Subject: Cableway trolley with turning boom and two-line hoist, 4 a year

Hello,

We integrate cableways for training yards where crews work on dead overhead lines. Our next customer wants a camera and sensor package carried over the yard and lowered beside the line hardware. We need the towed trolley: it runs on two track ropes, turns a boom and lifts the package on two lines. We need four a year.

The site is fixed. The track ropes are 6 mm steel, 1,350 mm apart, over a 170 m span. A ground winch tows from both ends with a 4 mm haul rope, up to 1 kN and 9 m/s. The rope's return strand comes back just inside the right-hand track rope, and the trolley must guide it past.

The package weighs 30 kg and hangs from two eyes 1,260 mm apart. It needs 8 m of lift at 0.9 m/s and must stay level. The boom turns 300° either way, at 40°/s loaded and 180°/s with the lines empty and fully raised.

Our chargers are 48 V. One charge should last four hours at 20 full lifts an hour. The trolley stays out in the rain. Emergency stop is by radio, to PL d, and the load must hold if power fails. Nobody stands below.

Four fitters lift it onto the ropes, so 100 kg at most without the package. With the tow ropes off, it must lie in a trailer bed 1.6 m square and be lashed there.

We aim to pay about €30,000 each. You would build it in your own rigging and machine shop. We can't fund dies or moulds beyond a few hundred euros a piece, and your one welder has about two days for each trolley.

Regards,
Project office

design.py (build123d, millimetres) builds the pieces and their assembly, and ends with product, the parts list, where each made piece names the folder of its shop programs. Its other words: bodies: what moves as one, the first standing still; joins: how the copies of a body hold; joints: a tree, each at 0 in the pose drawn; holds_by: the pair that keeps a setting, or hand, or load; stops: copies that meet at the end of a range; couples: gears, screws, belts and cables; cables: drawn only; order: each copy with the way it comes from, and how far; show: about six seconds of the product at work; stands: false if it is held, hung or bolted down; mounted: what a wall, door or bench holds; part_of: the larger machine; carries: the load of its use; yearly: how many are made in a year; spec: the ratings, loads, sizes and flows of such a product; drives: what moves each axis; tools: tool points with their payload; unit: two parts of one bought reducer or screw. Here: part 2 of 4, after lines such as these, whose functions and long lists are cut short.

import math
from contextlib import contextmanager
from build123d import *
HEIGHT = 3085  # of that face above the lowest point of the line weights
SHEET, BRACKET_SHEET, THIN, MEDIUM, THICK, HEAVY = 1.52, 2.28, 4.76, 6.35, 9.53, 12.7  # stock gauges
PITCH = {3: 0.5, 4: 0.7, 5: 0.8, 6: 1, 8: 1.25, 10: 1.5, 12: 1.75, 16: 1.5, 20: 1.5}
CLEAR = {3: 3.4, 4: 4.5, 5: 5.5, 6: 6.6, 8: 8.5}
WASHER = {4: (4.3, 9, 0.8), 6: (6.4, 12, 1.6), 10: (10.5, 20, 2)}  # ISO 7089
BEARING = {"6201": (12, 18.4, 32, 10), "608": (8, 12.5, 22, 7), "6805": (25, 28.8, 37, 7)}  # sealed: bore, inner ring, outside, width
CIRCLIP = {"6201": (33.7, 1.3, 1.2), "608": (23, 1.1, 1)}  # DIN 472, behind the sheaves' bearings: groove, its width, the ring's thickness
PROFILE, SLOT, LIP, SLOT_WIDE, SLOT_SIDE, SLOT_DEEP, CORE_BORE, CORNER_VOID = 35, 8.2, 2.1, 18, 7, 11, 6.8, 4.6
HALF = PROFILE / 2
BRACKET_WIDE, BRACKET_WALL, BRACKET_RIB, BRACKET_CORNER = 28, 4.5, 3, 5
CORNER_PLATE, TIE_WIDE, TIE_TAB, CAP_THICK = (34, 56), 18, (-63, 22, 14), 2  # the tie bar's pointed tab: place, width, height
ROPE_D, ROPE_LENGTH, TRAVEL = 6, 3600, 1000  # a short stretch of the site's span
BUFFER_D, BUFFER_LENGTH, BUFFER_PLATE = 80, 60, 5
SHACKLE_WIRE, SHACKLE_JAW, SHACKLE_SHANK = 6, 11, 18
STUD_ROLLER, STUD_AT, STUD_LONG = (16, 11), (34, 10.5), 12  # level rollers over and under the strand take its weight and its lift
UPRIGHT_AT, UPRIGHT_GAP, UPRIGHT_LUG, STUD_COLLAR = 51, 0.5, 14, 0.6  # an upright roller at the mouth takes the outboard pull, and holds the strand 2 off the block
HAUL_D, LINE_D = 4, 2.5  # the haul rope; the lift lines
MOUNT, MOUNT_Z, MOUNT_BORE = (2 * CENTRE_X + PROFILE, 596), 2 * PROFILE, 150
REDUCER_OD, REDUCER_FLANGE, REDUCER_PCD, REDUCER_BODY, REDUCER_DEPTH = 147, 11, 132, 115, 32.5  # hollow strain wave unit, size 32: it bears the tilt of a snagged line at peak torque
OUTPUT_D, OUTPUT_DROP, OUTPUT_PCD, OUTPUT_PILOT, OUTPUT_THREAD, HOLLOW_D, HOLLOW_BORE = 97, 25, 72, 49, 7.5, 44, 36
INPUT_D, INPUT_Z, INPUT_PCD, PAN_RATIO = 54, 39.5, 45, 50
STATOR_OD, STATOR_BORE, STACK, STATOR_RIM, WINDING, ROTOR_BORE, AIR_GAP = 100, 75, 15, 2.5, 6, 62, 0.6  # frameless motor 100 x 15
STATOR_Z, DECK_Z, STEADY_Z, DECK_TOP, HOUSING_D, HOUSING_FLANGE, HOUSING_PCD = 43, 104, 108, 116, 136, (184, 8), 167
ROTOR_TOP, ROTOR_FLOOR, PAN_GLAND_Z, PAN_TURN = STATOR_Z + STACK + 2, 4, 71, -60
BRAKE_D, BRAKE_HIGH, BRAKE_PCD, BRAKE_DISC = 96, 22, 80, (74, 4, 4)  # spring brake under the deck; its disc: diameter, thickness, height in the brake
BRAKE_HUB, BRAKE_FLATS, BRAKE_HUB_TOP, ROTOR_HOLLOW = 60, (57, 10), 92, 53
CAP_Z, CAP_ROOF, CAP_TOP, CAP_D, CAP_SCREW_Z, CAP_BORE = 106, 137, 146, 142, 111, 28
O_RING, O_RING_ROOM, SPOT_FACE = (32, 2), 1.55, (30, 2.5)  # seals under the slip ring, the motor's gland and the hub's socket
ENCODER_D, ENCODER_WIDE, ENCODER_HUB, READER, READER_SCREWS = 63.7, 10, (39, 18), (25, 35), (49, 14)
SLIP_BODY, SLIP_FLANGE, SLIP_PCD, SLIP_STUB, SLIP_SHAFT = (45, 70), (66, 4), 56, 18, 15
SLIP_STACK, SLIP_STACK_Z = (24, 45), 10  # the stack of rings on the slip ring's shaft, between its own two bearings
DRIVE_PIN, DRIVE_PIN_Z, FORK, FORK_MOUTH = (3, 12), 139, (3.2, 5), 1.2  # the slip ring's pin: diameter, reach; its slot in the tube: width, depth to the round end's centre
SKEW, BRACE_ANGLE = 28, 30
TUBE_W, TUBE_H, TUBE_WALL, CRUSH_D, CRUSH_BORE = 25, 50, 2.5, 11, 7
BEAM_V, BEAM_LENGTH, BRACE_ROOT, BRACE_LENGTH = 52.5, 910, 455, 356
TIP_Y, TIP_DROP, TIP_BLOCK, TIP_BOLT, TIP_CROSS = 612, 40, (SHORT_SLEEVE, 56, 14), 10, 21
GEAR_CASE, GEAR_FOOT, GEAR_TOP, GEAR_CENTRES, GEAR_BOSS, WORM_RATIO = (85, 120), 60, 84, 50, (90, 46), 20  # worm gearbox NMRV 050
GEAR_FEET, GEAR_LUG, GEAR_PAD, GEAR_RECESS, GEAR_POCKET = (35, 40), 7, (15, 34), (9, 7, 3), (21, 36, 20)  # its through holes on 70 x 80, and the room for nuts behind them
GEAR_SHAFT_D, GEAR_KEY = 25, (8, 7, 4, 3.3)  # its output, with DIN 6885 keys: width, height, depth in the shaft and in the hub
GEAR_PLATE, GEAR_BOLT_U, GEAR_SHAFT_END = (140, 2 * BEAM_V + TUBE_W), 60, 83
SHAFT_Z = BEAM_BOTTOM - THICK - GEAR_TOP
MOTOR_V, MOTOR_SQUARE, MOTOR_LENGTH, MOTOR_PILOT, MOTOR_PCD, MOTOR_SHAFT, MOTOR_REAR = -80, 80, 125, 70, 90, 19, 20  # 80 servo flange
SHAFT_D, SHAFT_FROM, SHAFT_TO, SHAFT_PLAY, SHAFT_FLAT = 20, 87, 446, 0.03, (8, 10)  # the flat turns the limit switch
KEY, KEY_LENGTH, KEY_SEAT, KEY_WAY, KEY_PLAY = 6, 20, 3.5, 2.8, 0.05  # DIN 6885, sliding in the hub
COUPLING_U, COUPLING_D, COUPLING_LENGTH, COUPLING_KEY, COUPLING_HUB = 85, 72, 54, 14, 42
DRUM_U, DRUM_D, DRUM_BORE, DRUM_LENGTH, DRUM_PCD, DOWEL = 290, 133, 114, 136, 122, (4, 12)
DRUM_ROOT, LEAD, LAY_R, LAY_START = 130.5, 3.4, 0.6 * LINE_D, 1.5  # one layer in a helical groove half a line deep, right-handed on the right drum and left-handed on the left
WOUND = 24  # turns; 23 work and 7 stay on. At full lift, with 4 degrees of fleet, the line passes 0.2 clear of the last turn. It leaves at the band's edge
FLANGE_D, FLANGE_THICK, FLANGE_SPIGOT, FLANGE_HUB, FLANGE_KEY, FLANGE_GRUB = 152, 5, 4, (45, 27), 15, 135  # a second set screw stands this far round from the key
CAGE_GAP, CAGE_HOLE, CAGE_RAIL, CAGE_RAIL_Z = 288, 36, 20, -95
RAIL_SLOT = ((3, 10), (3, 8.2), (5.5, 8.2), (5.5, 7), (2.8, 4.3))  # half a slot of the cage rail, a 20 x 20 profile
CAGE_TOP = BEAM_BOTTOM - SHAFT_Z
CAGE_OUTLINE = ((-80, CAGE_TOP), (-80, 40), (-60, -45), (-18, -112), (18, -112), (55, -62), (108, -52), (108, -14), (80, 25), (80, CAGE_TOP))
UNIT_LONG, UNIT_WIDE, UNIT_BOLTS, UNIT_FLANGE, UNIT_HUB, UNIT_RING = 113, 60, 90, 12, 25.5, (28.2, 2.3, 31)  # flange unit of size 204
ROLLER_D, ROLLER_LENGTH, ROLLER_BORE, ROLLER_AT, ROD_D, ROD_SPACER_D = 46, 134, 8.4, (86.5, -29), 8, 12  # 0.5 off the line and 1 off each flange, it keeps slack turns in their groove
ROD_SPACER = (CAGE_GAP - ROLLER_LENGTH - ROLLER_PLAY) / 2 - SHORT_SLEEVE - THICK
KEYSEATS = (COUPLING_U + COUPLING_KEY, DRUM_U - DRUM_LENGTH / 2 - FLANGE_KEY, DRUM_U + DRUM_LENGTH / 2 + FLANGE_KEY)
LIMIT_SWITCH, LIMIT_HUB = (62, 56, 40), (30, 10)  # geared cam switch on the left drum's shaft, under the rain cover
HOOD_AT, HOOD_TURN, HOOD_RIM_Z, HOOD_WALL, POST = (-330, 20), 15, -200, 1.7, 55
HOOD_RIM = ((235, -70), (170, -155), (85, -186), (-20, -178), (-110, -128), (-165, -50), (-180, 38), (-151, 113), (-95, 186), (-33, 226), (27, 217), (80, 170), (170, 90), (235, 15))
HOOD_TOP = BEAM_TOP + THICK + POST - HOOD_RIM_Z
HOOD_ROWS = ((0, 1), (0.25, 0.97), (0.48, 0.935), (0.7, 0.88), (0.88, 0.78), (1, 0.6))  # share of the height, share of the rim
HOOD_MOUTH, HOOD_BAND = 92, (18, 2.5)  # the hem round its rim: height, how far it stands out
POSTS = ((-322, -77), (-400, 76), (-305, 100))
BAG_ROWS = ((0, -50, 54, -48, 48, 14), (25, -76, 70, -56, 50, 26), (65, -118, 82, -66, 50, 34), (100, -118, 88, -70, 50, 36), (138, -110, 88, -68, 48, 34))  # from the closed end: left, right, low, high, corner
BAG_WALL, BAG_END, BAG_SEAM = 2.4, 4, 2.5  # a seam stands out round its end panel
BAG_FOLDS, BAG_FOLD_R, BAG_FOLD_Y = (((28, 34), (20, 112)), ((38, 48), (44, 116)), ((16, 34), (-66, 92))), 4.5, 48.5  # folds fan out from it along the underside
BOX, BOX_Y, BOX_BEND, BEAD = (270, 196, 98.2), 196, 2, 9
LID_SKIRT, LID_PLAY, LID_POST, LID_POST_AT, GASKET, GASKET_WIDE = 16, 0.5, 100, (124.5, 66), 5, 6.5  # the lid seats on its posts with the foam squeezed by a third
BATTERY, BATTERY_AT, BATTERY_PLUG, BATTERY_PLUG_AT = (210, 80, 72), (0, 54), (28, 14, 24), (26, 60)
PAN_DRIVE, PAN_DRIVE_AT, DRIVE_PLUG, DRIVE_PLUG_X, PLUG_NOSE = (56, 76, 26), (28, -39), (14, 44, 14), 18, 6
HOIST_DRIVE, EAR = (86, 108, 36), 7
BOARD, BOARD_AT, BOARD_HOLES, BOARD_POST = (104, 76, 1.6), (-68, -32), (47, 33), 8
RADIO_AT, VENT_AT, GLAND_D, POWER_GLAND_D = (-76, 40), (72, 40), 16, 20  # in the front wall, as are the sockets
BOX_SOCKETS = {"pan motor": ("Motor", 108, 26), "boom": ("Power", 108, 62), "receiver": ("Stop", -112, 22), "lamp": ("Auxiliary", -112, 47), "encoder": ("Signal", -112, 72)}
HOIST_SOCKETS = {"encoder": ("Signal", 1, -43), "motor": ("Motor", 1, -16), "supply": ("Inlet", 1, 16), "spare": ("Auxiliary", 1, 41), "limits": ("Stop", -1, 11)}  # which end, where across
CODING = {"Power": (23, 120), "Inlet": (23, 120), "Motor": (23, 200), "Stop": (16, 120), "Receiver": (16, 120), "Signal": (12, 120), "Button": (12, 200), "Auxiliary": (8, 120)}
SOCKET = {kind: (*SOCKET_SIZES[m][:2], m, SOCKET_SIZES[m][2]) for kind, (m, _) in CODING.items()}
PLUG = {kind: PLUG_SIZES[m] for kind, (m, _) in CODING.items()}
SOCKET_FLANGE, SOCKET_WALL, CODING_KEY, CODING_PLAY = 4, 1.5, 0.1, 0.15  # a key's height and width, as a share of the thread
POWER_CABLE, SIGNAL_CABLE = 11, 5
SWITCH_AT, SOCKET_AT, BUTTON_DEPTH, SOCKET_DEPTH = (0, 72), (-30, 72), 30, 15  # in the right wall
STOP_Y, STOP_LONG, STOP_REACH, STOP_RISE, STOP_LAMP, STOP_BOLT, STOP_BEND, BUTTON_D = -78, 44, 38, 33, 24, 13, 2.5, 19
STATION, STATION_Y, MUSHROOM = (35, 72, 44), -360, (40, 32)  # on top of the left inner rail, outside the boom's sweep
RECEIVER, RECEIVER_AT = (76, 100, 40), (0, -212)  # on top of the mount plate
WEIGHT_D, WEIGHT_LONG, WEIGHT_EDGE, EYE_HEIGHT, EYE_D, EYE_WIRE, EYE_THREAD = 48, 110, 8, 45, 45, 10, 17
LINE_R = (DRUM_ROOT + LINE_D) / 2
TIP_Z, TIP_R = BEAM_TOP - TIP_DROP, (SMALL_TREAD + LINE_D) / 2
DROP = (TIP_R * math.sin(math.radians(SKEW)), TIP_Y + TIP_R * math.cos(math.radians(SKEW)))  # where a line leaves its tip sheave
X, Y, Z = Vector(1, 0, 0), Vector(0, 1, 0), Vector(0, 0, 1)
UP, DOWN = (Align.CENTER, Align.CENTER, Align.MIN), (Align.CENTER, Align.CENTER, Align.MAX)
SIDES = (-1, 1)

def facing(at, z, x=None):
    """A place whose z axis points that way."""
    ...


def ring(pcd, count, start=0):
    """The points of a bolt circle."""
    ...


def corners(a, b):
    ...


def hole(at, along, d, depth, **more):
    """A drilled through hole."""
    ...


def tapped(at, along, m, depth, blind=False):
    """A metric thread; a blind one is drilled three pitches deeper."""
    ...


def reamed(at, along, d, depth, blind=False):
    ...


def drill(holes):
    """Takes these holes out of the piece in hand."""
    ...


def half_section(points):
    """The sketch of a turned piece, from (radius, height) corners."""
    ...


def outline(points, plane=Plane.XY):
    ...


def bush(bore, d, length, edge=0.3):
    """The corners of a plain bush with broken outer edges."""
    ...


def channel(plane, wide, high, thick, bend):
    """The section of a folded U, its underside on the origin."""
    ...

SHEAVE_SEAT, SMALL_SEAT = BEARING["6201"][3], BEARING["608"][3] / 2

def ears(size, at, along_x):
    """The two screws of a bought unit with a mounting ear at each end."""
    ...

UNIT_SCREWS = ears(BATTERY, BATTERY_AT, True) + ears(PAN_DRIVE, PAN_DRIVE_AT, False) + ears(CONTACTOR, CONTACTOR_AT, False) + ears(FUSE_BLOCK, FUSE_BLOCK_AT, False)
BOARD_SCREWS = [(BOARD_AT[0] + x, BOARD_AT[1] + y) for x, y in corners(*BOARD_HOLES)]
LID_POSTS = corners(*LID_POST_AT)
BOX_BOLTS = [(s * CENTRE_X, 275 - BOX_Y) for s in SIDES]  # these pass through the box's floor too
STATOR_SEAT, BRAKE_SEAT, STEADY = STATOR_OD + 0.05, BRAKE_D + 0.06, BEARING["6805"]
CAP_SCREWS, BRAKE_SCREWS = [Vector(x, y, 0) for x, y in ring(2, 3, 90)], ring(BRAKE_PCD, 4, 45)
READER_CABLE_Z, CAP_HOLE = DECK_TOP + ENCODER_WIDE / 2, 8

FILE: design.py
CAGE_PLATE_HOLES = ([tapped((0, s * UNIT_BOLTS / 2, HEAVY), -Z, 10, HEAVY) for s in SIDES] + [tapped((s * BEAM_V, CAGE_TOP, HEAVY / 2), -Y, 6, 16, True) for s in SIDES]
                    + [hole((0, CAGE_RAIL_Z, HEAVY), -Z, CLEAR[6], HEAVY), hole((*ROLLER_AT, HEAVY), -Z, CLEAR[4], HEAVY)]
                    + [tapped((v, z, HEAVY), -Z, 4, HEAVY) for v, z in ears(LIMIT_SWITCH, (0, 0), True)])


def make_cage_plate():
    with BuildPart() as part:
        with BuildSketch() as sketch:
            Polygon(*CAGE_OUTLINE, align=None)
            fillet(sketch.vertices(), 8)
            Circle(CAGE_HOLE / 2, mode=Mode.SUBTRACT)
        extrude(amount=HEAVY)
        drill(CAGE_PLATE_HOLES)
    return part.part


CAGE_RAIL_HOLES = [tapped((0, 0, s * CAGE_GAP / 2), -s * Z, 6, 20, True) for s in SIDES]
ROLLER_ROD_HOLES = [tapped((0, 0, s * CAGE_GAP / 2), -s * Z, 4, 10, True) for s in SIDES]


def rail_section():
    with BuildSketch() as section:
        Rectangle(CAGE_RAIL, CAGE_RAIL)
        chamfer(section.vertices(), 0.5)
        with PolarLocations(0, 4):
            Polygon(*RAIL_SLOT[::-1], *[(-x, y) for x, y in RAIL_SLOT], align=None, mode=Mode.SUBTRACT)
        Circle(CAGE_RAIL_HOLES[0]["d"] / 2, mode=Mode.SUBTRACT)
    return section.sketch


def make_cage_rail():
    with BuildPart() as part:
        extrude(rail_section(), amount=CAGE_GAP / 2, both=True)
        drill(CAGE_RAIL_HOLES)
    return part.part


def make_roller_rod():
    with BuildPart() as part:
        Cylinder(ROD_D / 2, CAGE_GAP)
        drill(ROLLER_ROD_HOLES)
    return part.part


ROD_SPACER_SECTION, ROLLER_SECTION = bush(CLEAR[8], ROD_SPACER_D + 1, ROD_SPACER), bush(ROLLER_BORE, ROLLER_D, ROLLER_LENGTH, 1.5)


def make_rod_spacer():
    with BuildPart() as part:
        revolve(half_section(ROD_SPACER_SECTION), Axis.Z)
    return part.part


def make_roller():
    with BuildPart() as part:
        revolve(half_section(ROLLER_SECTION), Axis.Z)
    return part.part


ROLLER_STAY_HOLES = [hole((*ROLLER_AT, THICK), -Z, 8.2, THICK)]


def make_roller_stay():
    foot, head = Vector(0, CAGE_RAIL_Z), Vector(ROLLER_AT)
    with BuildPart() as part:
        with BuildSketch():
            with Locations((foot + head) / 2):
                SlotCenterToCenter((head - foot).length, 18, rotation=math.degrees(math.atan2((head - foot).Y, (head - foot).X)))
            with Locations(foot):
                RectangleRounded(CAGE_RAIL + 14, CAGE_RAIL + 14, 6)
                Rectangle(CAGE_RAIL + 0.6, CAGE_RAIL + 0.6, mode=Mode.SUBTRACT)
        extrude(amount=THICK)
        drill(ROLLER_STAY_HOLES)
    return part.part


DRUM_BARREL_SECTION = bush(DRUM_BORE, DRUM_D, DRUM_LENGTH, 1.5)
DOWEL_AT, DOWEL_IN = (-DRUM_PCD / 2, 0), DOWEL[1] - FLANGE_THICK  # the dowel brings the groove's start to the hole for the line's end
DRUM_BARREL_HOLES = ([tapped((x, y, z), way, 4, 12, True) for x, y in ring(DRUM_PCD, 4, 45) for z, way in ((0, Z), (DRUM_LENGTH, -Z))]
                     + [reamed((*DOWEL_AT, 0), Z, DOWEL[0] - 0.02, DOWEL_IN + 2, True)])


def coil(radius, r, start, turns, hand):
    """A round strand along a helix that begins on +x at this height; hand is 1 for right and -1 for left."""
    with BuildPart() as strand:
        with BuildLine() as path:
            Helix(LEAD, turns * LEAD, radius, center=(0, 0, start), lefthand=hand < 0)
        with BuildSketch(Plane.XZ):
            with Locations((radius, start)):
                Circle(r)
        sweep(path=path.wire(), is_frenet=True)
    return strand.part


def make_drum_barrel(hand=1):
    turn = coil(DRUM_ROOT / 2 + LAY_R, LAY_R, LAY_START - LEAD, 1, hand)
    with BuildPart() as part:
        revolve(half_section(DRUM_BARREL_SECTION), Axis.Z)
        with Locations(*[(0, 0, k * LEAD) for k in range(math.ceil(DRUM_LENGTH / LEAD) + 1)]):
            add(turn, mode=Mode.SUBTRACT)
        drill(DRUM_BARREL_HOLES)
    return part.part


def make_left_drum_barrel():
    return make_drum_barrel(-1)


DRUM_FLANGE_SECTION = [
    (SHAFT_D / 2 + 0.5, -FLANGE_SPIGOT), (DRUM_BORE / 2 - 0.55, -FLANGE_SPIGOT), (DRUM_BORE / 2 - 0.05, 0.5 - FLANGE_SPIGOT), (DRUM_BORE / 2 - 0.05, 0), (FLANGE_D / 2 - 1, 0), (FLANGE_D / 2, 1),
    (FLANGE_D / 2, FLANGE_THICK - 0.5), (FLANGE_D / 2 - 0.5, FLANGE_THICK), (FLANGE_HUB[0] / 2, FLANGE_THICK), (FLANGE_HUB[0] / 2, FLANGE_HUB[1] - 1), (FLANGE_HUB[0] / 2 - 1, FLANGE_HUB[1]),
    (SHAFT_D / 2, FLANGE_HUB[1]), (SHAFT_D / 2, 0.5 - FLANGE_SPIGOT)]
GRUB_WAY = X.rotate(Axis.Z, FLANGE_GRUB)
DRUM_FLANGE_HOLES = ([hole((x, y, FLANGE_THICK), -Z, CLEAR[4], FLANGE_THICK) for x, y in ring(DRUM_PCD, 4, 45)] + [tapped((FLANGE_HUB[0] / 2, 0, FLANGE_KEY + 2), -X, 6, 11)]
                     + [tapped(GRUB_WAY * FLANGE_HUB[0] / 2 + Z * (FLANGE_KEY + 2), -GRUB_WAY, 6, 13)]
                     + [reamed((*DOWEL_AT, FLANGE_THICK), -Z, DOWEL[0] + 0.03, FLANGE_THICK)]
                     + [hole((DRUM_D / 2 + 2, 0, FLANGE_THICK), -Z, LINE_D + 0.5, FLANGE_THICK)])  # the line's end is knotted outside this hole


def make_drum_flange():
    with BuildPart() as part:
        revolve(half_section(DRUM_FLANGE_SECTION), Axis.Z)
        Box(SHAFT_D / 2 + KEY_WAY, KEY + KEY_PLAY, 3 * FLANGE_HUB[1], align=(Align.MIN, Align.CENTER, Align.CENTER), mode=Mode.SUBTRACT)
        drill(DRUM_FLANGE_HOLES)
    return part.part


def keyseats(places, floor=SHAFT_D / 2 - KEY_SEAT, wide=KEY):
    """The sketch of keyseats on the +x side of a shaft along z, at their floor."""
    with BuildSketch(Plane.YZ.offset(floor)) as sketch:
        with Locations(*[(0, u) for u in places]):
            SlotOverall(KEY_LENGTH, wide, rotation=90)
    return sketch.sketch


SHAFT_GROUND = SHAFT_D - SHAFT_PLAY


def make_drum_shaft():
    with BuildPart() as part:
        with Locations((0, 0, SHAFT_FROM)):
            Cylinder(SHAFT_GROUND / 2, SHAFT_TO - SHAFT_FROM, align=UP)
        chamfer(part.edges().filter_by(GeomType.CIRCLE), 1)
        extrude(keyseats(KEYSEATS), amount=KEY, mode=Mode.SUBTRACT)
        with Locations((SHAFT_FLAT[0], 0, SHAFT_TO)):
            Box(SHAFT_D, SHAFT_D, SHAFT_FLAT[1], align=(Align.MIN, Align.CENTER, Align.MAX), mode=Mode.SUBTRACT)
    return part.part


def hood_dome(wall=0):
    """The whole dome that the rain cover is trimmed from, this far outside its tool."""
    def section(z, share, out):
        with BuildSketch(Plane.XY.offset(z)) as sketch:
            with BuildLine():
                Spline(*[Vector(p) * share + Vector(p).normalized() * out for p in HOOD_RIM], periodic=True)
            make_face()
        return sketch.sketch.face()

    rows = [section(rise * (HOOD_TOP + wall), share, wall * (1 - 0.75 * rise ** 2)) for rise, share in HOOD_ROWS]
    high, out = HOOD_BAND
    band = [section(z, 1 - 0.12 * z / HOOD_TOP, wall + side * out) for z, side in ((0, 1), (high + wall / 3, 1), (high + 3 * out + wall / 3, -1))]
    with BuildPart() as dome:
        loft(rows)
        loft(band, ruled=True)
    return dome.part


HOOD = Pos(*HOOD_AT, HOOD_RIM_Z) * Rot(0, 0, HOOD_TURN)
HOOD_HOLES = [hole((HOOD.inverse() * Pos(u, v, HOOD_RIM_Z + HOOD_TOP + HOOD_WALL)).position, -Z, 7, HOOD_WALL + 1) for u, v in POSTS]
HOOD_HEM = 4


def make_rain_cover():
    outside, inside = hood_dome(HOOD_WALL), hood_dome()
    with BuildPart() as part:
        add(outside)
        split(bisect_by=Plane.XY.offset(HOOD_HEM))
        add(inside, mode=Mode.SUBTRACT)
        split(bisect_by=Plane.YZ.offset(HOOD_MOUTH), keep=Keep.BOTTOM)
        drill(HOOD_HOLES)
    return part.part


def bag_body(wall=0):
    """The motor cover's outside, or the room within its wall."""
    sections = []
    for k, (z, left, right, low, high, corner) in enumerate(BAG_ROWS):
        slant = 1.4 if k < 3 else 1
        with BuildSketch(Plane.XY.offset(z + (wall if k == len(BAG_ROWS) - 1 else 0))) as section:
            with Locations(((left + right) / 2, (low + high) / 2)):
                RectangleRounded(right - left - 2 * wall * slant, high - low - 2 * wall, corner - wall)
        sections.append(section.sketch.face())
    with BuildPart() as body:
        loft(sections)
        if wall:
            split(bisect_by=Plane.XY.offset(BAG_END))
    return body.part


def make_motor_cover():
    outside, inside = bag_body(), bag_body(BAG_WALL)
    z, left, right, low, high, corner = BAG_ROWS[1]
    with BuildPart() as part:
        with BuildSketch(Plane.XY.offset(z)) as seam:
            with Locations(((left + right) / 2 + 2 * BAG_SEAM, (low + high) / 2)):  # it fades out on the side that bulges
                RectangleRounded(right - left - 2 * BAG_SEAM, high - low + 2 * BAG_SEAM, corner + BAG_SEAM)
        extrude(seam.sketch, amount=4 * BAG_SEAM, both=True, taper=45)
        add(outside)
        for start, end in BAG_FOLDS:
            a, b = [Vector(x, BAG_FOLD_Y, z) for x, z in (start, end)]
            with Locations(*[facing((a + b) / 2, (b - a) * s, Y) for s in SIDES]):
                Cone(BAG_FOLD_R, 0.5, (b - a).length / 2, rotation=(0, 0, 180), align=UP)
        add(inside, mode=Mode.SUBTRACT)
        with Locations(*corners(MOTOR_REAR, MOTOR_REAR)):
            Cylinder(CLEAR[4] / 2, 2 * BAG_END, mode=Mode.SUBTRACT)
    return part.part


# ---------------------------------------------------------------- control box and line weights
LID = (*[size + 2 * (SHEET + LID_PLAY) for size in BOX[:2]], LID_SKIRT)
LID_TOP, LID_SCREW_HOLE, BUTTON_HOLE, GLAND_HOLE = LID_POST + 2 * SHEET, 5, BUTTON_D + 0.2, GLAND_D + 0.3
TRAY_RELIEF, TRAY_SEAM = BOX_BEND + SHEET, 0.2
TRAY_WING = TRAY_RELIEF + 1.5  # above this height the walls reach into the corners


def folded_tray(size):
    """A floor with four folded walls that meet edge to edge."""
    with BuildPart() as part:
        for turn, wide, long, high in ((0, *size), (90, size[1], size[0], size[2])):
            section = Plane.XZ.rotated((0, 0, turn))
            extrude(channel(section, wide, high, SHEET, BOX_BEND), amount=long / 2 - TRAY_RELIEF - 1, both=True)
            with BuildSketch(section):
                with Locations(*[(s * (wide - SHEET) / 2, TRAY_WING) for s in SIDES]):
                    Rectangle(SHEET, high - TRAY_WING, align=(Align.CENTER, Align.MIN))
            extrude(amount=long / 2 - SHEET - TRAY_SEAM, both=True)
    return part.part


BOX_FLOOR_HOLES = [(p, CLEAR[4]) for p in UNIT_SCREWS + LID_POSTS] + [(p, CLEAR[3]) for p in BOARD_SCREWS] + [(p, 7) for p in BOX_BOLTS]
BOX_WALL_HOLES = [(p, GLAND_HOLE) for p in (RADIO_AT, VENT_AT)] + [((x, z), SOCKET[kind][0] + 0.3) for kind, x, z in BOX_SOCKETS.values()]
BOX_SIDE_HOLES = [(SWITCH_AT, BUTTON_HOLE), (SOCKET_AT, GLAND_HOLE)]


def make_control_box():
    tray = folded_tray(BOX)
    with BuildPart() as part:
        add(tray)
        drill([hole((x, y, 0), Z, d, SHEET) for (x, y), d in BOX_FLOOR_HOLES])
        drill([hole((x, -BOX[1] / 2, z), Y, d, SHEET) for (x, z), d in BOX_WALL_HOLES])
        drill([hole((BOX[0] / 2, y, z), -X, d, SHEET) for (y, z), d in BOX_SIDE_HOLES])
    return part.part


def make_box_lid():
    tray = folded_tray(LID)
    with BuildPart() as part:
        add(tray)
        drill([hole((x, y, 0), Z, LID_SCREW_HOLE, SHEET) for x, y in LID_POSTS])
    return part.part


def make_lid_gasket():
    """It lies against the lid's skirts, and the box's rim sinks into it."""
    wide, long = [size - 2 * SHEET for size in LID[:2]]
    with BuildPart() as part:
        with BuildSketch():
            Rectangle(wide, long)
            RectangleRounded(wide - 2 * GASKET_WIDE, long - 2 * GASKET_WIDE, 3, mode=Mode.SUBTRACT)
        extrude(amount=GASKET)
    return part.part


STOP_BOLT_Z = HALF + 2


def make_stop_bracket():
    with BuildPart() as part:
        with Locations((STOP_REACH, 0, 0)):
            add(extrude(channel(Plane.XZ, 2 * STOP_REACH, STOP_RISE, BRACKET_SHEET, STOP_BEND), amount=STOP_LONG / 2, both=True, mode=Mode.PRIVATE))
        split(bisect_by=Plane.YZ.offset(STOP_REACH), keep=Keep.BOTTOM)
        drill([hole((0, s * STOP_BOLT, STOP_BOLT_Z), X, CLEAR[6], BRACKET_SHEET) for s in SIDES] + [hole((STOP_LAMP, 0, 0), Z, BUTTON_HOLE, BRACKET_SHEET)])
    return part.part


def make_control_board():
    with BuildPart() as part:
        with BuildSketch():
            Rectangle(*BOARD[:2])
            with Locations(*corners(*BOARD_HOLES)):
                Circle(3.2 / 2, mode=Mode.SUBTRACT)
        extrude(amount=BOARD[2])
    return part.part


LINE_WEIGHT_SECTION = bush(0, WEIGHT_D, WEIGHT_LONG, WEIGHT_EDGE)
LINE_WEIGHT_HOLES = [tapped((0, 0, 0), Z, 10, 20, True), tapped((0, 0, WEIGHT_LONG), -Z, 10, 20, True)]


def make_line_weight():
    with BuildPart() as part:
        revolve(half_section(LINE_WEIGHT_SECTION), Axis.Z)
        drill(LINE_WEIGHT_HOLES)
    return part.part


# ---------------------------------------------------------------- standard parts
KEY_SIZE = {3: 2.5, 4: 3, 5: 4, 6: 5, 8: 6}


def socket(across, top, depth):
    with BuildSketch(Plane.XY.offset(top - depth)) as sketch:
        RegularPolygon(across / 2, 6, major_radius=False)
    return sketch.sketch


def make_cap_screw(m, length):  # ISO 4762
    head = {3: 5.5, 4: 7, 5: 8.5, 6: 10, 8: 13}[m]
    with BuildPart() as part:
        Cylinder(m / 2, length, align=DOWN)
        Cylinder(head / 2, m, align=UP)
        extrude(socket(KEY_SIZE[m], m, 0.55 * m), amount=m, mode=Mode.SUBTRACT)
    return part.part


def make_button_screw(m, length):  # ISO 7380
    head, high = {4: 7.6, 6: 10.5, 8: 14}[m], 0.55 * m
    with BuildPart() as part:
        revolve(half_section([(0, -length), (m / 2, -length), (m / 2, 0), (head / 2, 0), (head / 2, 0.15 * high), (0.4 * head, 0.6 * high), (0.22 * head, high), (0, high)]), Axis.Z)
        extrude(socket(0.6 * m, high, 0.6 * high), amount=m, mode=Mode.SUBTRACT)
    return part.part


def make_countersunk_screw(m, length):  # ISO 10642
    with BuildPart() as part:
        revolve(half_section([(0, -length), (m / 2, -length), (m / 2, -0.62 * m), (1.12 * m, 0), (0, 0)]), Axis.Z)
        extrude(socket(5, 0, 3.5), amount=m, mode=Mode.SUBTRACT)
    return part.part


def make_hexagon_bolt(m, length):  # ISO 4017
    with BuildPart() as part:
        Cylinder(m / 2, length, align=DOWN)
        extrude(socket(1.6 * m, 0, 0), amount=0.64 * m)
    return part.part


def make_set_screw(m, length):  # ISO 4026
    with BuildPart() as part:
        Cylinder(m / 2, length, align=DOWN)
        extrude(socket(m / 2, 0, m / 2), amount=m, mode=Mode.SUBTRACT)
    return part.part


def make_lock_nut(m):  # ISO 10511
    across, body, high = {4: (7, 3.2, 5), 6: (10, 5.2, 7), 8: (13, 6.8, 9.2), 12: (18, 10.8, 14.4)}[m]
    with BuildPart() as part:
        extrude(socket(across, 0, 0), amount=body)
        Cylinder(0.46 * across, high, align=UP)
        Hole(m / 2)
    return part.part


def make_washer(m):
    with BuildPart() as part:
        Cylinder(WASHER[m][1] / 2, WASHER[m][2], align=UP)
        Hole(WASHER[m][0] / 2)
    return part.part


def make_inner_ring(size):
    bore, rim, _, wide = BEARING[size]
    with BuildPart() as part:
        Cylinder(rim / 2, wide, align=UP)
        Hole(bore / 2)
    return part.part


def make_outer_ring(size):
    _, rim, outside, wide = BEARING[size]
    with BuildPart() as part:
        Cylinder(outside / 2, wide, align=UP)
        Hole(rim / 2 + 0.05)
    return part.part


def make_hammer_nut():
    with BuildPart() as part:
        for long, height in ((16, -4.2), (7.8, 1.6)):  # the head under the lips, the neck between them
            with BuildSketch() as plan:
                Rectangle(7.8, long)
                fillet([v for v in plan.vertices() if v.X * v.Y > 0], 3.5)
            extrude(amount=height)
        Hole(3)
    return part.part


def make_circlip(bearing):
    groove, _, thick = CIRCLIP[bearing]
    with BuildPart() as part:
        with BuildSketch():
            Circle(groove / 2)
            with Locations((0, -thick / 2)):
                Circle(groove / 2 - 2.1 * thick, mode=Mode.SUBTRACT)
            Rectangle(0.2 * groove, groove, align=(Align.CENTER, Align.MAX), mode=Mode.SUBTRACT)
        extrude(amount=thick)
    return part.part


def make_o_ring():
    with BuildPart() as part:
        Torus(sum(O_RING) / 2, O_RING[1] / 2)
    return part.part


def make_corner_bead():
    with BuildPart() as part:
        Box(BEAD, BEAD, BOX[2] - SHEET, align=Align.MIN)
        fillet(part.edges().filter_by(lambda e: e.center().Z + min(e.center().X, e.center().Y) < 0.01), BOX_BEND)
        extrude(outline([(0, 0), (BEAD, 0), (0, BEAD)]), amount=BOX[2], mode=Mode.INTERSECT)
    return part.part


def make_cable_tie(d):
    """Drawn tight round a beam, with cables of this diameter on its +x side."""
    bulge = TUBE_W / 2 + d + 0.2
    side = [(-TUBE_W / 2, TUBE_H / 2), (TUBE_W / 2, TUBE_H / 2), (bulge, d)]
    inside = outline([*[(x, -y) for x, y in side], *side[::-1]])
    with BuildPart() as part:
        with BuildSketch():
            offset(inside, 1.3)
            add(inside, mode=Mode.SUBTRACT)
        extrude(amount=2.4, both=True)
        with Locations((bulge, 0, 0)):
            Box(5.6, 8, 7.9, align=(Align.MIN, Align.CENTER, Align.CENTER))  # ratchet head
    return part.part


def make_key(wide=KEY, high=KEY):
    with BuildPart() as part:
        with BuildSketch():
            SlotOverall(KEY_LENGTH, wide)
        extrude(amount=high)
    return part.part


def make_dowel():  # ISO 2338
    with BuildPart() as part:
        Cylinder(DOWEL[0] / 2, DOWEL[1], align=UP)
        chamfer(part.edges().filter_by(GeomType.CIRCLE), 0.4)
    return part.part


def make_standoff(m, length, stud):
    across, undercut = {3: 5.5, 4: 7, 6: 10}[m], 1.5 * PITCH[m]
    with BuildPart() as part:
        Cylinder(0.59 * across, length, align=UP)
        chamfer(part.edges().filter_by(GeomType.CIRCLE), 0.08 * across)
        with BuildSketch():
            RegularPolygon(across / 2, 6, major_radius=False, rotation=30)
        extrude(amount=length, mode=Mode.INTERSECT)
        with Locations((0, 0, length)):
            Cylinder(m / 2, 2 * m, align=DOWN, mode=Mode.SUBTRACT)
        Cylinder(m / 2 - 0.65 * PITCH[m], undercut, align=DOWN)
        with Locations((0, 0, -undercut)):
            Cylinder(m / 2, stud - undercut, align=DOWN)
        chamfer(part.edges().group_by(Axis.Z)[0], 0.6 * PITCH[m])
    return part.part


def make_end_cap():
    with BuildPart() as part:
        with BuildSketch():
            RectangleRounded(PROFILE, PROFILE, 2)
        extrude(amount=CAP_THICK)
        Cylinder(CORE_BORE / 2 + 0.04, 10, align=DOWN)
    return part.part


def make_tube_plug():
    with BuildPart() as part:
        Box(TUBE_W, TUBE_H, 3, align=UP)
        Box(TUBE_W - 2 * TUBE_WALL + 0.08, TUBE_H - 2 * TUBE_WALL + 0.08, 10, align=DOWN)
        Box(TUBE_W - 2 * TUBE_WALL - 4, TUBE_H - 2 * TUBE_WALL - 4, 10, align=DOWN, mode=Mode.SUBTRACT)
    return part.part


SHACKLE_LEG = (SHACKLE_JAW + SHACKLE_WIRE) / 2


def make_shackle():
    with BuildPart() as part:
        with BuildLine(Plane.XZ) as bow:
            Line((0, -SHACKLE_LEG), (SHACKLE_SHANK, -SHACKLE_LEG))
            ThreePointArc((SHACKLE_SHANK, -SHACKLE_LEG), (SHACKLE_SHANK + SHACKLE_LEG, 0), (SHACKLE_SHANK, SHACKLE_LEG))
            Line((SHACKLE_SHANK, SHACKLE_LEG), (0, SHACKLE_LEG))
        with BuildSketch(Plane(origin=(0, 0, -SHACKLE_LEG), z_dir=X)):
            Circle(SHACKLE_WIRE / 2 - 0.2)
        sweep(path=bow.wire())
        with Locations(*[(0, 0, s * SHACKLE_LEG) for s in SIDES]):
            Cylinder(SHACKLE_WIRE, SHACKLE_WIRE)
        Hole(SHACKLE_WIRE / 2)
    return part.part


def make_shackle_pin():
    with BuildPart() as part:
        Cylinder(SHACKLE_WIRE / 2, SHACKLE_JAW + 2 * SHACKLE_WIRE, align=DOWN)
        Cylinder(5, 2, align=UP)
        Box(10, 3, 10, align=UP)
    return part.part


def make_eye_bolt():  # DIN 580 M10
    with BuildPart() as part:
        Cylinder(5, EYE_THREAD, align=DOWN)
        Cylinder(12.5, 3.6, align=UP)
        with Locations((0, 0, 3.6)):
            Cone(12.2, 2.8, 4.4, align=UP)
        with Locations(Location((0, 0, EYE_HEIGHT - EYE_D / 2), (90, 0, 0))):
            Torus((EYE_D - EYE_WIRE) / 2, EYE_WIRE / 2)
    return part.part


def make_track_rope():
    with BuildPart() as part:
        Cylinder(ROPE_D / 2, ROPE_LENGTH)
    return part.part


def make_buffer():
    with BuildPart() as part:
        Cylinder(BUFFER_D / 2 - 2, BUFFER_LENGTH, align=UP)
        chamfer(part.edges().group_by(Axis.Z)[-1], 3)
        Cylinder(BUFFER_D / 2, BUFFER_PLATE, align=UP)  # steel face
        Hole(ROPE_D / 2)
    return part.part


def make_stud_roller():
    with BuildPart() as part:
        with Locations((0, 0, STUD_COLLAR)):
            Cylinder(STUD_ROLLER[0] / 2, STUD_ROLLER[1], align=UP)
        chamfer(part.edges().filter_by(GeomType.CIRCLE), 0.3)
        Hole(5.05)
    return part.part


def make_roller_stud():
    top = STUD_ROLLER[1] + 2 * STUD_COLLAR
    with BuildPart() as part:
        Cylinder(3, STUD_LONG, align=DOWN)
        Cylinder(5, top, align=UP)
        extrude(socket(4, top, 3), amount=3, mode=Mode.SUBTRACT)
    return part.part


def line_rise(over):
    """The slope of a line from the top (1) or the bottom (-1) of its drum to the tip sheave, in radians."""
    return math.atan2(TIP_Z - SHAFT_Z + TIP_R - over * LINE_R, TIP_Y * math.cos(math.radians(SKEW)))


def wound_turns(over):
    return WOUND + (1 - over) / 4 - over * line_rise(over) / math.tau


def make_winding(hand=1):
    return coil(LINE_R, LINE_D / 2, LAY_START, wound_turns(hand), hand)

# ---------------------------------------------------------------- bought units
def make_reducer_housing():
    """The reducer's three parts stand with the output up, and are fitted the other way round."""
    with BuildPart() as part:
        with Locations((0, 0, -REDUCER_DEPTH)):
            Cylinder(REDUCER_BODY / 2, REDUCER_DEPTH + OUTPUT_DROP - 1, align=UP)
        chamfer(part.edges().filter_by(GeomType.CIRCLE), 0.8)
        Cylinder(REDUCER_OD / 2, REDUCER_FLANGE, align=UP)
        with Locations((0, 0, REDUCER_FLANGE)):
            with PolarLocations(REDUCER_PCD / 2, 12):
                Hole(CLEAR[5] / 2, REDUCER_FLANGE)
        with BuildSketch(Plane.XY.offset(-0.8 * REDUCER_DEPTH)):  # joint of the input cover
            Circle(REDUCER_BODY / 2 + 1)
            Circle(REDUCER_BODY / 2 - 0.4, mode=Mode.SUBTRACT)
        extrude(amount=0.5, mode=Mode.SUBTRACT)
        with Locations((0, 0, -REDUCER_DEPTH)):
            with PolarLocations(0.43 * REDUCER_BODY, 6, start_angle=30):  # sunk screws of the cover
                Cylinder(0.035 * REDUCER_BODY, 4, mode=Mode.SUBTRACT)
        with Locations((0, 0, 2)):  # the output turns in here, on its crossed rollers
            Cylinder(OUTPUT_D / 2 + 0.45, OUTPUT_DROP, align=UP, mode=Mode.SUBTRACT)
        Hole(HOLLOW_D / 2 + 0.45)
    return part.part


def make_reducer_output():
    with BuildPart() as part:
        with Locations((0, 0, 2.3)):
            Cylinder(OUTPUT_D / 2, OUTPUT_DROP - 2.3, align=UP)
        chamfer(part.edges().filter_by(GeomType.CIRCLE), 0.5)
        with Locations((0, 0, OUTPUT_DROP)):
            with PolarLocations(OUTPUT_PCD / 2, 12):
                Hole(2.5, OUTPUT_THREAD)
            Cylinder(OUTPUT_PILOT / 2, 2, mode=Mode.SUBTRACT)
        Hole(HOLLOW_D / 2 + 0.45)
    return part.part


def make_reducer_input():
    with BuildPart() as part:
        with Locations((0, 0, -INPUT_Z)):
            Cylinder(HOLLOW_D / 2, INPUT_Z + OUTPUT_DROP + 1, align=UP)
            Cylinder(INPUT_D / 2, INPUT_Z - REDUCER_DEPTH - 0.4, align=UP)
            with PolarLocations(INPUT_PCD / 2, 6):
                Cylinder(2, 9, mode=Mode.SUBTRACT)
        Hole(HOLLOW_BORE / 2)
        chamfer(part.faces().sort_by(Axis.Z)[-1].edges(), 0.5)
    return part.part


def make_pan_stator():
    with BuildPart() as part:
        Cylinder(STATOR_OD / 2, STACK, align=UP)
        Hole(STATOR_BORE / 2)
        with Locations((0, 0, STACK / 2)):
            with PolarLocations(STATOR_BORE / 2, 24):
                Box(2.4, 1.2, STACK, mode=Mode.SUBTRACT)  # slot mouths
    return part.part


def make_pan_windings():
    outer, inner = STATOR_OD / 2 - STATOR_RIM, STATOR_BORE / 2 + 1.3
    with BuildPart() as part:
        for z in (-WINDING, STACK):
            with Locations((0, 0, z)):
                Cylinder(outer, WINDING, align=UP)
                Cylinder(inner, WINDING, align=UP, mode=Mode.SUBTRACT)
        ends = part.edges().filter_by(GeomType.CIRCLE).group_by(Axis.Z)
        chamfer(ends[0] + ends[-1], 1.6)
    return part.part


def make_pan_rotor():
    with BuildPart() as part:
        with Locations((0, 0, STACK / 2)):
            Cylinder(STATOR_BORE / 2 - AIR_GAP, STACK + 4)
            with PolarLocations(STATOR_BORE / 2 - AIR_GAP, 28):
                Box(6, 0.5, STACK + 4, mode=Mode.SUBTRACT)  # between the magnets
        Hole(ROTOR_BORE / 2)
    return part.part


def make_pan_brake():
    disc, thick, height = BRAKE_DISC
    with BuildPart() as part:
        Cylinder(BRAKE_D / 2, BRAKE_HIGH, align=UP)
        chamfer(part.edges().filter_by(GeomType.CIRCLE), 0.5)
        Hole(BRAKE_HUB / 2 + 1)
        with Locations((0, 0, height - 0.1)):
            Cylinder(disc / 2 + 0.5, thick + 0.2, align=UP, mode=Mode.SUBTRACT)  # drawn released
        drill([hole((x, y, BRAKE_HIGH), -Z, 4, 10) for x, y in BRAKE_SCREWS])
    return part.part


def make_pan_brake_disc():
    disc, thick, height = BRAKE_DISC
    with BuildPart() as part:
        with BuildSketch(Plane.XY.offset(height)):
            Circle(disc / 2)
            with BuildSketch(mode=Mode.SUBTRACT):
                Circle(BRAKE_HUB / 2 + 0.04)
                Rectangle(disc, BRAKE_FLATS[0] + 0.08, mode=Mode.INTERSECT)
        extrude(amount=thick)
    return part.part


def make_encoder_ring():
    with BuildPart() as part:
        Cylinder(ENCODER_D / 2, ENCODER_WIDE, align=UP)
        Cylinder(ENCODER_HUB[0] / 2, ENCODER_HUB[1], align=UP)
        Hole(STEADY[0] / 2)
        drill([hole(way * ENCODER_HUB[0] / 2 + Z * (ENCODER_WIDE + 4), -way, 4, 8) for way in (X, Y)])
    return part.part


def make_encoder_reader():
    face = ENCODER_D / 2 + 0.2
    with BuildPart() as part:
        with Locations((face, 0, 0)):
            Box(*READER, ENCODER_WIDE, align=(Align.MIN, Align.CENTER, Align.MIN))
        fillet(part.edges().filter_by(Axis.Z), 1.5)
        with Locations(*[(READER_SCREWS[0], s * READER_SCREWS[1], ENCODER_WIDE) for s in SIDES]):
            CounterBoreHole(1.7, 2.9, 3.2)
        with Locations(facing((face + READER[0], 0, ENCODER_WIDE / 2), X)):
            Cylinder(3.4, 4, align=UP)  # the cable's sleeve
    return part.part


def make_slip_ring_body():
    with BuildPart() as part:
        Cylinder(SLIP_FLANGE[0] / 2, SLIP_FLANGE[1], align=UP)
        Cylinder(SLIP_BODY[0] / 2, SLIP_BODY[1], align=UP)
        Cylinder(SLIP_SHAFT / 2 + 0.05, SLIP_BODY[1] - 5, align=UP, mode=Mode.SUBTRACT)
        with Locations((0, 0, SLIP_STACK_Z - 0.05)):
            Cylinder(SLIP_STACK[0] / 2 + 1, SLIP_STACK[1] + 0.1, align=UP, mode=Mode.SUBTRACT)
        drill([hole((x, y, 0), Z, CLEAR[3], SLIP_FLANGE[1]) for x, y in ring(SLIP_PCD, 3)])
    return part.part


def make_slip_ring_rotor():
    with BuildPart() as part:
        with Locations((0, 0, -SLIP_STUB)):
            Cylinder(SLIP_SHAFT / 2, SLIP_STUB + SLIP_BODY[1] - 5.1, align=UP)
        chamfer(part.edges().group_by(Axis.Z)[0], 0.5)
        with Locations((0, 0, SLIP_STACK_Z)):
            Cylinder(SLIP_STACK[0] / 2, SLIP_STACK[1], align=UP)
        with Locations(facing((0, 0, DRIVE_PIN_Z - CAP_TOP), X)):
            Cylinder(DRIVE_PIN[0] / 2, DRIVE_PIN[1], align=UP)
    return part.part


WHEEL_R, WORM_R, QUILL_R, QUILL_SCREW = 38, 11, 15, 15
MOTOR_BOLTS, GEAR_KEY_FLOOR = ring(MOTOR_PCD, 4, 45), GEAR_SHAFT_D / 2 - GEAR_KEY[2]
COUPLING_BORES = ((-1, GEAR_SHAFT_D, GEAR_KEY[0], GEAR_KEY[3]), (1, SHAFT_D, KEY, KEY_WAY))  # side, bore, keyway's width and depth


def make_gearbox_case():
    """Output shaft along x, worm above it along y."""
    with BuildPart() as part:
        with Locations((0, 0, 4 - GEAR_FOOT)):
            Box(*GEAR_CASE, GEAR_FOOT + GEAR_TOP - 4, align=UP)
        fillet(part.edges().filter_by(Axis.Z), 3)
        with Locations(*[(u, v, -GEAR_FOOT) for u, v in corners(*GEAR_FEET)]):
            Box(*GEAR_PAD, 4, align=UP)  # machined feet
            with GridLocations(0, GEAR_PAD[1] - GEAR_RECESS[1] - 6, 1, 2):
                Box(*GEAR_RECESS, align=UP, mode=Mode.SUBTRACT)  # a cored recess on each side of the hole
        with Locations((0, 0, 1 - GEAR_FOOT)):
            with GridLocations(7, 0, 7, 1):
                Box(2.5, GEAR_CASE[1] - 4, 3, align=UP)  # cooling ribs
        for z in (GEAR_LUG - GEAR_FOOT, GEAR_TOP - GEAR_LUG - GEAR_POCKET[2]):
            with Locations(*[(u, v, z) for u, v in corners((GEAR_CASE[0] - GEAR_POCKET[0]) / 2, (GEAR_CASE[1] - GEAR_POCKET[1]) / 2)]):
                Box(*GEAR_POCKET, align=UP, mode=Mode.SUBTRACT)
        Cylinder(GEAR_BOSS[0] / 2, 2 * GEAR_BOSS[1], rotation=(0, 90, 0))
        with Locations(facing((0, MOTOR_V, GEAR_CENTRES), Y, X)):
            Box(MOTOR_SQUARE, MOTOR_SQUARE, 10, align=UP)  # motor flange
            Cylinder(21, 22, align=UP)
            Cylinder(MOTOR_PILOT / 2, 4, align=UP, mode=Mode.SUBTRACT)
            Cylinder(QUILL_R + 0.2, 130, align=UP, mode=Mode.SUBTRACT)
        Cylinder(WHEEL_R + 1, 30, rotation=(0, 90, 0), mode=Mode.SUBTRACT)
        Cylinder(GEAR_SHAFT_D / 2 + 0.1, 3 * GEAR_BOSS[1], rotation=(0, 90, 0), mode=Mode.SUBTRACT)
        drill([hole((u, v, z), side, CLEAR[8], GEAR_LUG) for u, v in corners(*GEAR_FEET) for z, side in ((GEAR_TOP, -Z), (-GEAR_FOOT, Z))])
        drill([hole((u, MOTOR_V, GEAR_CENTRES + z), Y, 6, 10) for u, z in MOTOR_BOLTS])
        drill([hole((0, MOTOR_V + QUILL_SCREW, GEAR_CENTRES), -Z, 7, 30)])  # reaches the quill's set screw
    return part.part


def make_gearbox_output():
    with BuildPart() as part:
        Cylinder(GEAR_SHAFT_D / 2 - 0.01, 2 * GEAR_SHAFT_END)
        chamfer(part.edges().filter_by(GeomType.CIRCLE), 1)
        Cylinder(WHEEL_R, 29.6)  # worm wheel
        extrude(keyseats([s * (COUPLING_U - COUPLING_KEY) for s in SIDES], GEAR_KEY_FLOOR, GEAR_KEY[0]), amount=GEAR_KEY[1], mode=Mode.SUBTRACT)
    return part.part


def make_gearbox_worm():
    """From the motor flange inward along z."""
    with BuildPart() as part:
        revolve(half_section([(MOTOR_SHAFT / 2, 5), (QUILL_R, 5), (QUILL_R, 42), (WORM_R, 46), (WORM_R, 114), (QUILL_R, 118), (QUILL_R, 129.8), (0, 129.8), (0, 38), (MOTOR_SHAFT / 2, 38)]), Axis.Z)
        Box(MOTOR_SHAFT / 2 + KEY_WAY, KEY, 38, align=(Align.MIN, Align.CENTER, Align.MIN), mode=Mode.SUBTRACT)
        drill([hole((0, 0, QUILL_SCREW), -X, 6, QUILL_R)])
    return part.part


def make_hoist_motor():
    """Its flange on z = 0, the body below."""
    with BuildPart() as part:
        Box(MOTOR_SQUARE, MOTOR_SQUARE, MOTOR_LENGTH, align=DOWN)
        chamfer(part.edges().filter_by(Axis.Z), 3)
        with Locations(*[(1.1 * x, 1.1 * y, -8) for x, y in MOTOR_BOLTS]):
            Box(19, 19, MOTOR_LENGTH, align=DOWN, mode=Mode.SUBTRACT)  # room for the flange screws
        Cylinder(MOTOR_PILOT / 2 - 0.02, 3, align=UP)
        with Locations((0, 0, -15)):
            Hole(20.5, 60)
        Cylinder(MOTOR_SHAFT / 2 + 0.1, 40, mode=Mode.SUBTRACT)
        drill([hole((x, y, 0), -Z, CLEAR[6], 8) for x, y in MOTOR_BOLTS] + [hole((x, y, -MOTOR_LENGTH), Z, 4, 8) for x, y in corners(MOTOR_REAR, MOTOR_REAR)])
    return part.part


def make_hoist_motor_shaft():
    with BuildPart() as part:
        Cylinder(MOTOR_SHAFT / 2, 70)
        with Locations((0, 0, -15.2)):
            Cylinder(20, 59.6, align=DOWN)  # rotor
        with Locations((0, 0, 8)):
            Box(MOTOR_SHAFT / 2 + KEY - KEY_SEAT, KEY, 25, align=(Align.MIN, Align.CENTER, Align.MIN))  # key
    return part.part


def make_coupling():
    with BuildPart() as part:
        Cylinder(COUPLING_D / 2, COUPLING_LENGTH)
        fillet(part.edges().filter_by(GeomType.CIRCLE), 5)
        Box(0.8, COUPLING_D + 2, COUPLING_LENGTH + 2, mode=Mode.SUBTRACT)  # the seam between the cover's halves
        Cylinder(COUPLING_D / 2 - 2.5, COUPLING_LENGTH - 5)
        Cylinder(COUPLING_HUB / 2, COUPLING_LENGTH + 8)  # the sprocket hubs stand out of the cover
        for side, bore, wide, deep in COUPLING_BORES:
            with Locations(facing((0, 0, 0), Z * side, X)):
                Cylinder(bore / 2, COUPLING_LENGTH, align=UP, mode=Mode.SUBTRACT)
                Box(bore / 2 + deep, wide + KEY_PLAY, COUPLING_LENGTH, align=(Align.MIN, Align.CENTER, Align.MIN), mode=Mode.SUBTRACT)
            drill([hole((COUPLING_D / 2, 0, side * COUPLING_KEY), -X, 6, (COUPLING_D - bore) / 2)])
    return part.part


def make_limit_switch():
    with BuildPart() as part:
        add(make_eared_unit(LIMIT_SWITCH, True))
        with BuildSketch(Plane.XY.offset(LIMIT_SWITCH[2] - 12)):  # the seam of the cams' cover
            Rectangle(*LIMIT_SWITCH[:2])
            RectangleRounded(LIMIT_SWITCH[0] - 1, LIMIT_SWITCH[1] - 1, 2.5, mode=Mode.SUBTRACT)
        extrude(amount=0.6, mode=Mode.SUBTRACT)
        Cylinder(LIMIT_HUB[0] / 2 + 0.05, 15.1, align=UP, mode=Mode.SUBTRACT)
    return part.part


def make_limit_switch_hub():
    """It slips over the drum shaft's end, with the flat toward +y."""
    with BuildPart() as part:
        with Locations((0, 0, -LIMIT_HUB[1])):
            Cylinder(LIMIT_HUB[0] / 2, LIMIT_HUB[1] + 15, align=UP)
        with BuildSketch():
            Circle(SHAFT_D / 2 + 0.02)
            with Locations((0, SHAFT_FLAT[0] + 0.03)):
                Rectangle(SHAFT_D, SHAFT_D, align=(Align.CENTER, Align.MIN), mode=Mode.SUBTRACT)
        extrude(amount=-LIMIT_HUB[1], mode=Mode.SUBTRACT)
    return part.part


def make_flange_unit():
    with BuildPart() as part:
        with BuildSketch():
            Circle(UNIT_WIDE / 2)
            with GridLocations(UNIT_BOLTS, 0, 2, 1):
                Circle((UNIT_LONG - UNIT_BOLTS) / 2)
            make_hull()
        extrude(amount=UNIT_FLANGE)
        with Locations((0, 0, UNIT_FLANGE)):
            Cone(UNIT_WIDE / 2 - 2, 0.46 * UNIT_WIDE, UNIT_HUB - UNIT_FLANGE, align=UP)
        Hole(UNIT_RING[0] / 2 + 0.05)
        with GridLocations(UNIT_BOLTS, 0, 2, 1):
            Hole(6)
    return part.part


UNIT_GRUBS, UNIT_GRUB_Z = [Vector(x, y, 0) for x, y in ring(2, 3)[1:]], 29


def make_flange_unit_ring():
    with BuildPart() as part:
        with Locations((0, 0, UNIT_RING[1])):
            Cylinder(UNIT_RING[0] / 2, UNIT_RING[2], align=UP)
        Hole(SHAFT_D / 2)
        drill([hole(side * UNIT_RING[0] / 2 + Z * UNIT_GRUB_Z, -side, 6, 6) for side in UNIT_GRUBS])
    return part.part


def make_eared_unit(size, along_x, m=4):
    """A battery, drive, contactor or switch, with a mounting ear at each end."""
    with BuildPart() as part:
        Box(*size, align=UP)
        fillet(part.edges().filter_by(Axis.Z), 3)
        with Locations(*ears(size, (0, 0), along_x)):
            Box(2 * EAR, 2 * EAR, 3, align=UP)
            Hole(CLEAR[m] / 2)
    return part.part


def coding_keys(kind, z, long, play=0, mode=Mode.ADD):
    """The two keys in a socket's mouth, or their ways in its plug."""
    thread, angle = CODING[kind]
    size = CODING_KEY * thread
    with Locations(*[Rot(0, 0, a) * Pos(thread / 2 - SOCKET_WALL - size - play, 0, z) for a in (0, angle)]):
        Box(size + 0.5, size + 2 * play, long, align=(Align.MIN, Align.CENTER, Align.MIN), mode=mode)


def socket_nose(kind):
    """Adds the flange, the coupling thread and the coded mouth of a round socket to the piece in hand."""
    _, flange, thread, long = SOCKET[kind]
    deep = PLUG[kind][2]
    Cylinder(flange / 2, SOCKET_FLANGE, align=UP)
    Cylinder(thread / 2, SOCKET_FLANGE + long, align=UP)
    with Locations((0, 0, SOCKET_FLANGE + long)):
        Cylinder(thread / 2 - SOCKET_WALL, deep, align=DOWN, mode=Mode.SUBTRACT)
    coding_keys(kind, SOCKET_FLANGE + long - deep, deep)


def make_socket(kind):
    with BuildPart() as part:
        Cylinder(SOCKET[kind][0] / 2, 8, align=DOWN)
        socket_nose(kind)
    return part.part


def make_plug(kind):
    """Its coupling nut and its coded insert are drawn as one, without contacts"""
    d, long, on = PLUG[kind]
    nut, body, tail = d / 2, 0.44 * d, 0.33 * d
    with BuildPart() as part:
        revolve(half_section([(0, on + 1), (SOCKET[kind][2] / 2, on + 1), (SOCKET[kind][2] / 2, 0), (nut, 0), (nut, 0.3 * long), (body, 0.3 * long), (body, 0.75 * long), (tail, long), (0, long)]), Axis.Z)
        with Locations((0, 0, 1)):
            Cylinder(SOCKET[kind][2] / 2 - SOCKET_WALL - CODING_PLAY, on, align=UP)
        coding_keys(kind, 1, on, CODING_PLAY, Mode.SUBTRACT)
    return part.part


def make_block_plug(size):
    with BuildPart() as part:
        Box(*size, align=UP)
        Box(size[0] - 3.96, size[1] - 3.96, PLUG_NOSE, align=DOWN)
    return part.part


BATTERY_SOCKET = facing((BATTERY_PLUG_AT[0], -BATTERY[1] / 2, BATTERY_PLUG_AT[1]), -Y, X)
DRIVE_SOCKETS = [Pos(s * DRIVE_PLUG_X, 0, PAN_DRIVE[2]) for s in SIDES]
HOIST_FACES = {name: (kind, facing((end * HOIST_DRIVE[0] / 2, v, HOIST_DRIVE[2] / 2), X * end, Y)) for name, (kind, end, v) in HOIST_SOCKETS.items()}
RECEIVER_FACES = {"box": ("Receiver", facing((-22, RECEIVER[1] / 2, RECEIVER[2] / 2), Y, X)), "button": ("Button", facing((-RECEIVER[0] / 2, -28, RECEIVER[2] / 2), -X, Y))}


def make_plugged_unit(size, along_x, plug_size, sockets):
    with BuildPart() as part:
        add(make_eared_unit(size, along_x))
        with Locations(*sockets):
            Box(plug_size[0] - 4, plug_size[1] - 4, PLUG_NOSE + 0.5, align=DOWN, mode=Mode.SUBTRACT)
    return part.part


def make_socketed_unit(size, along_x, faces):
    with BuildPart() as part:
        add(make_eared_unit(size, along_x))
        for kind, at in faces.values():
            with Locations(at):
                socket_nose(kind)
    return part.part


def make_stop_button():
    d, rise = MUSHROOM
    with BuildPart() as part:
        add(make_eared_unit(STATION, False, 6))
        with Locations((0, 0, STATION[2])):
            Cylinder(14.75, 11, align=UP)
            Cylinder(10, rise, align=UP)
        with Locations((0, 0, STATION[2] + rise)):
            Cylinder(d / 2, 12, align=DOWN)
        fillet(part.edges().group_by(Axis.Z)[-1].filter_by(lambda e: e.radius > d / 2 - 1), 6)
    return part.part


def make_gland():
    with BuildPart() as part:
        Cylinder(POWER_GLAND_D / 2, 8, align=DOWN)
        extrude(socket(25, 0, 0), amount=4.5)
        Cylinder(10, 8, align=UP)
        extrude(socket(25, 7, 0), amount=14)
        with Locations((0, 0, 21)):
            Cone(12.5, 9.5, 6, align=UP)
        Hole(POWER_CABLE / 2)  # its rubber insert is drawn closed on the cable
    return part.part


def make_cable_bush():
    """Slit to go round the lead, it stands on the deck, and the cap's notch slides down its groove."""
    wall, foot, lip = (CAP_D - HOUSING_D) / 2 + 2.3, READER_CABLE_Z - DECK_TOP, 2
    with BuildPart() as part:
        for z, long, r in ((0, lip, CAP_HOLE / 2 + lip), (-wall, wall, CAP_HOLE / 2 + 0.1), (-wall - lip, lip, CAP_HOLE / 2 + lip)):
            with BuildSketch(Plane.XY.offset(z)):
                Circle(r)
                Rectangle(2 * r, foot, align=(Align.CENTER, Align.MAX))
                with Locations((0, -foot)):
                    Rectangle(2 * r, r, align=(Align.CENTER, Align.MAX), mode=Mode.SUBTRACT)
                Rectangle(0.1, foot, align=(Align.CENTER, Align.MAX), mode=Mode.SUBTRACT)
            extrude(amount=long)
        Hole(SIGNAL_CABLE / 2)
    return part.part


def make_panel_nut(d, across):
    with BuildPart() as part:
        extrude(socket(across, 0, 0), amount=4)
        Hole(d / 2)
    return part.part


def make_radio():
    with BuildPart() as part:
        Cylinder(GLAND_D / 2, 8, align=DOWN)
        Cylinder(16, 22, align=UP)
        Cylinder(4, 45, align=UP)  # stub aerial
    return part.part


def make_vent():
    with BuildPart() as part:
        Cylinder(GLAND_D / 2, 8, align=DOWN)
        extrude(socket(19, 0, 0), amount=3.5)
        Cylinder(8.5, 8, align=UP)  # the cap over its membrane
    return part.part


def make_charging_socket():
    with BuildPart() as part:
        Cylinder(GLAND_D / 2, SOCKET_DEPTH, align=DOWN)
        Cylinder(10, 4, align=UP)
        Cylinder(7.5, 11, align=UP)  # screw cap
    return part.part


def make_push_button():
    with BuildPart() as part:
        Cylinder(11, 2, align=UP)
        Cylinder(7.2, 2.3, align=UP)
        Cylinder(BUTTON_D / 2, 16, align=DOWN)
        Cylinder(BUTTON_D / 2 - 1, BUTTON_DEPTH, align=DOWN)
    return part.part


# ---------------------------------------------------------------- where each copy goes, in the order of assembly
FRAME = Pos(0, 0, HEIGHT)
PAN = FRAME * Pos(0, 0, MOUNT_Z)
JOINT, HUB = PAN * Rot(0, 0, PAN_TURN), PAN * Rot(0, 0, 180 - SKEW)  # x toward the motor's gland; x toward the hub's socket and the hoist drive
WINCH = FRAME * Rot(0, 0, -SKEW)
SHAFT = WINCH * Pos(0, 0, SHAFT_Z)
INSIDE_BOX = PAN * Pos(0, BOX_Y, THICK)
LOADS = {"right": Pos(-DROP[0], -DROP[1], EYE_HEIGHT), "left": Pos(*DROP, EYE_HEIGHT)}
places, bodies, joins, idlers, benches, tails = {}, {"track": []}, [], [], [[]], {}


def point(frame, *at):
    return [round(c, 3) for c in (frame * Pos(*at)).position]


def way(frame, direction=Z):
    return [round(c, 5) + 0 for c in (frame * Pos(direction)).position - frame.position]


def place(name, at, body="trolley"):
    """Notes a copy and gives its name."""
    places.setdefault(name, []).append(at)
    copy = f"{name}-{len(places[name])}"
    bodies.setdefault(body, []).append(copy)
    return copy


def step(copies, coming, travel, **more):
    benches[-1].append({"put": list(copies), "from": list(coming), "travel": travel, **more})


def put(name, at, body="trolley", coming=Z, travel=40):
    """One copy, which comes from that direction of its own."""
    copy = place(name, at, body)
    step([copy], way(at, coming), travel)
    return copy


def fit(name, spots, body="trolley", travel=25):
    """Screws, nuts or washers that all come down their z axes, side by side."""
    copies = [place(name, at, body) for at in spots]
    step(copies, way(spots[0]), travel)
    return copies


def form(name, at, body, how, onto, join):
    """A copy that takes its shape where it lies."""
    copy = place(name, at, body)
    benches[-1].append({"put": [copy], "in_place": how})
    joins.append([copy, onto, join])


@contextmanager
def bench(name, coming, travel):
    """What is put within is built aside, and then comes in as one."""
    benches.append([])
    yield
    steps = benches.pop()
    benches[-1].append({"group": name, "steps": steps})
    step(["@" + name], coming, travel)


def slot_nut(face):
    """A hammer nut under this point of a profile's face; x runs along the slot."""
    at = face * Pos(0, 0, -LIP)
    step([place("Hammer nut", at)], way(at), 10, turn={"at": point(at, 0, 0, 0), "axis": way(at), "angle": 90})


def plug_in(name, kind, face, body="trolley"):
    """Screws a plug onto the socket on this face, and notes where its cable leaves."""
    _, long, on = PLUG[kind]
    at = face * Pos(0, 0, SOCKET_FLANGE + SOCKET[kind][3] - on)
    put(f"{kind} plug", at, body, travel=on + 4)
    tails[name] = body, at * Pos(0, 0, long)


def bracket(at):
    faces = [at * facing((HALF, 0, 0), Z, X), at * facing((0, 0, HALF), X, Y)]
    for face in faces:
        slot_nut(face)
    put("Corner bracket", at, coming=(X + Z).normalized(), travel=20)
    for face in faces:
        put("Screw M6x12", face * Pos(0, 0, BRACKET_WALL), travel=13)


def bearing(size, at, inner_body, outer_body):
    rings = [place(f"Bearing {size} inner ring", at, inner_body), place(f"Bearing {size} outer ring", at, outer_body)]
    step(rings, way(at), 40)
    return rings


def small_sheave(at, name, carrier, coming):
    """A small sheave with its bearing and spacers, centred on this place."""
    with bench(name, way(at, coming), 70):
        sheave = put("Small sheave", at, name)
        joins.append([bearing("608", at * Pos(0, 0, -SMALL_SEAT), carrier, name)[1], sheave, "press"])
        joins.append([put("Circlip 22", at * Pos(0, 0, SMALL_SEAT), name), sheave, "snap"])
        for s in SIDES:
            put("Small spacer", at * facing(Z * s * SMALL_SEAT, Z * s), carrier)
    idlers.append((name, carrier, at))
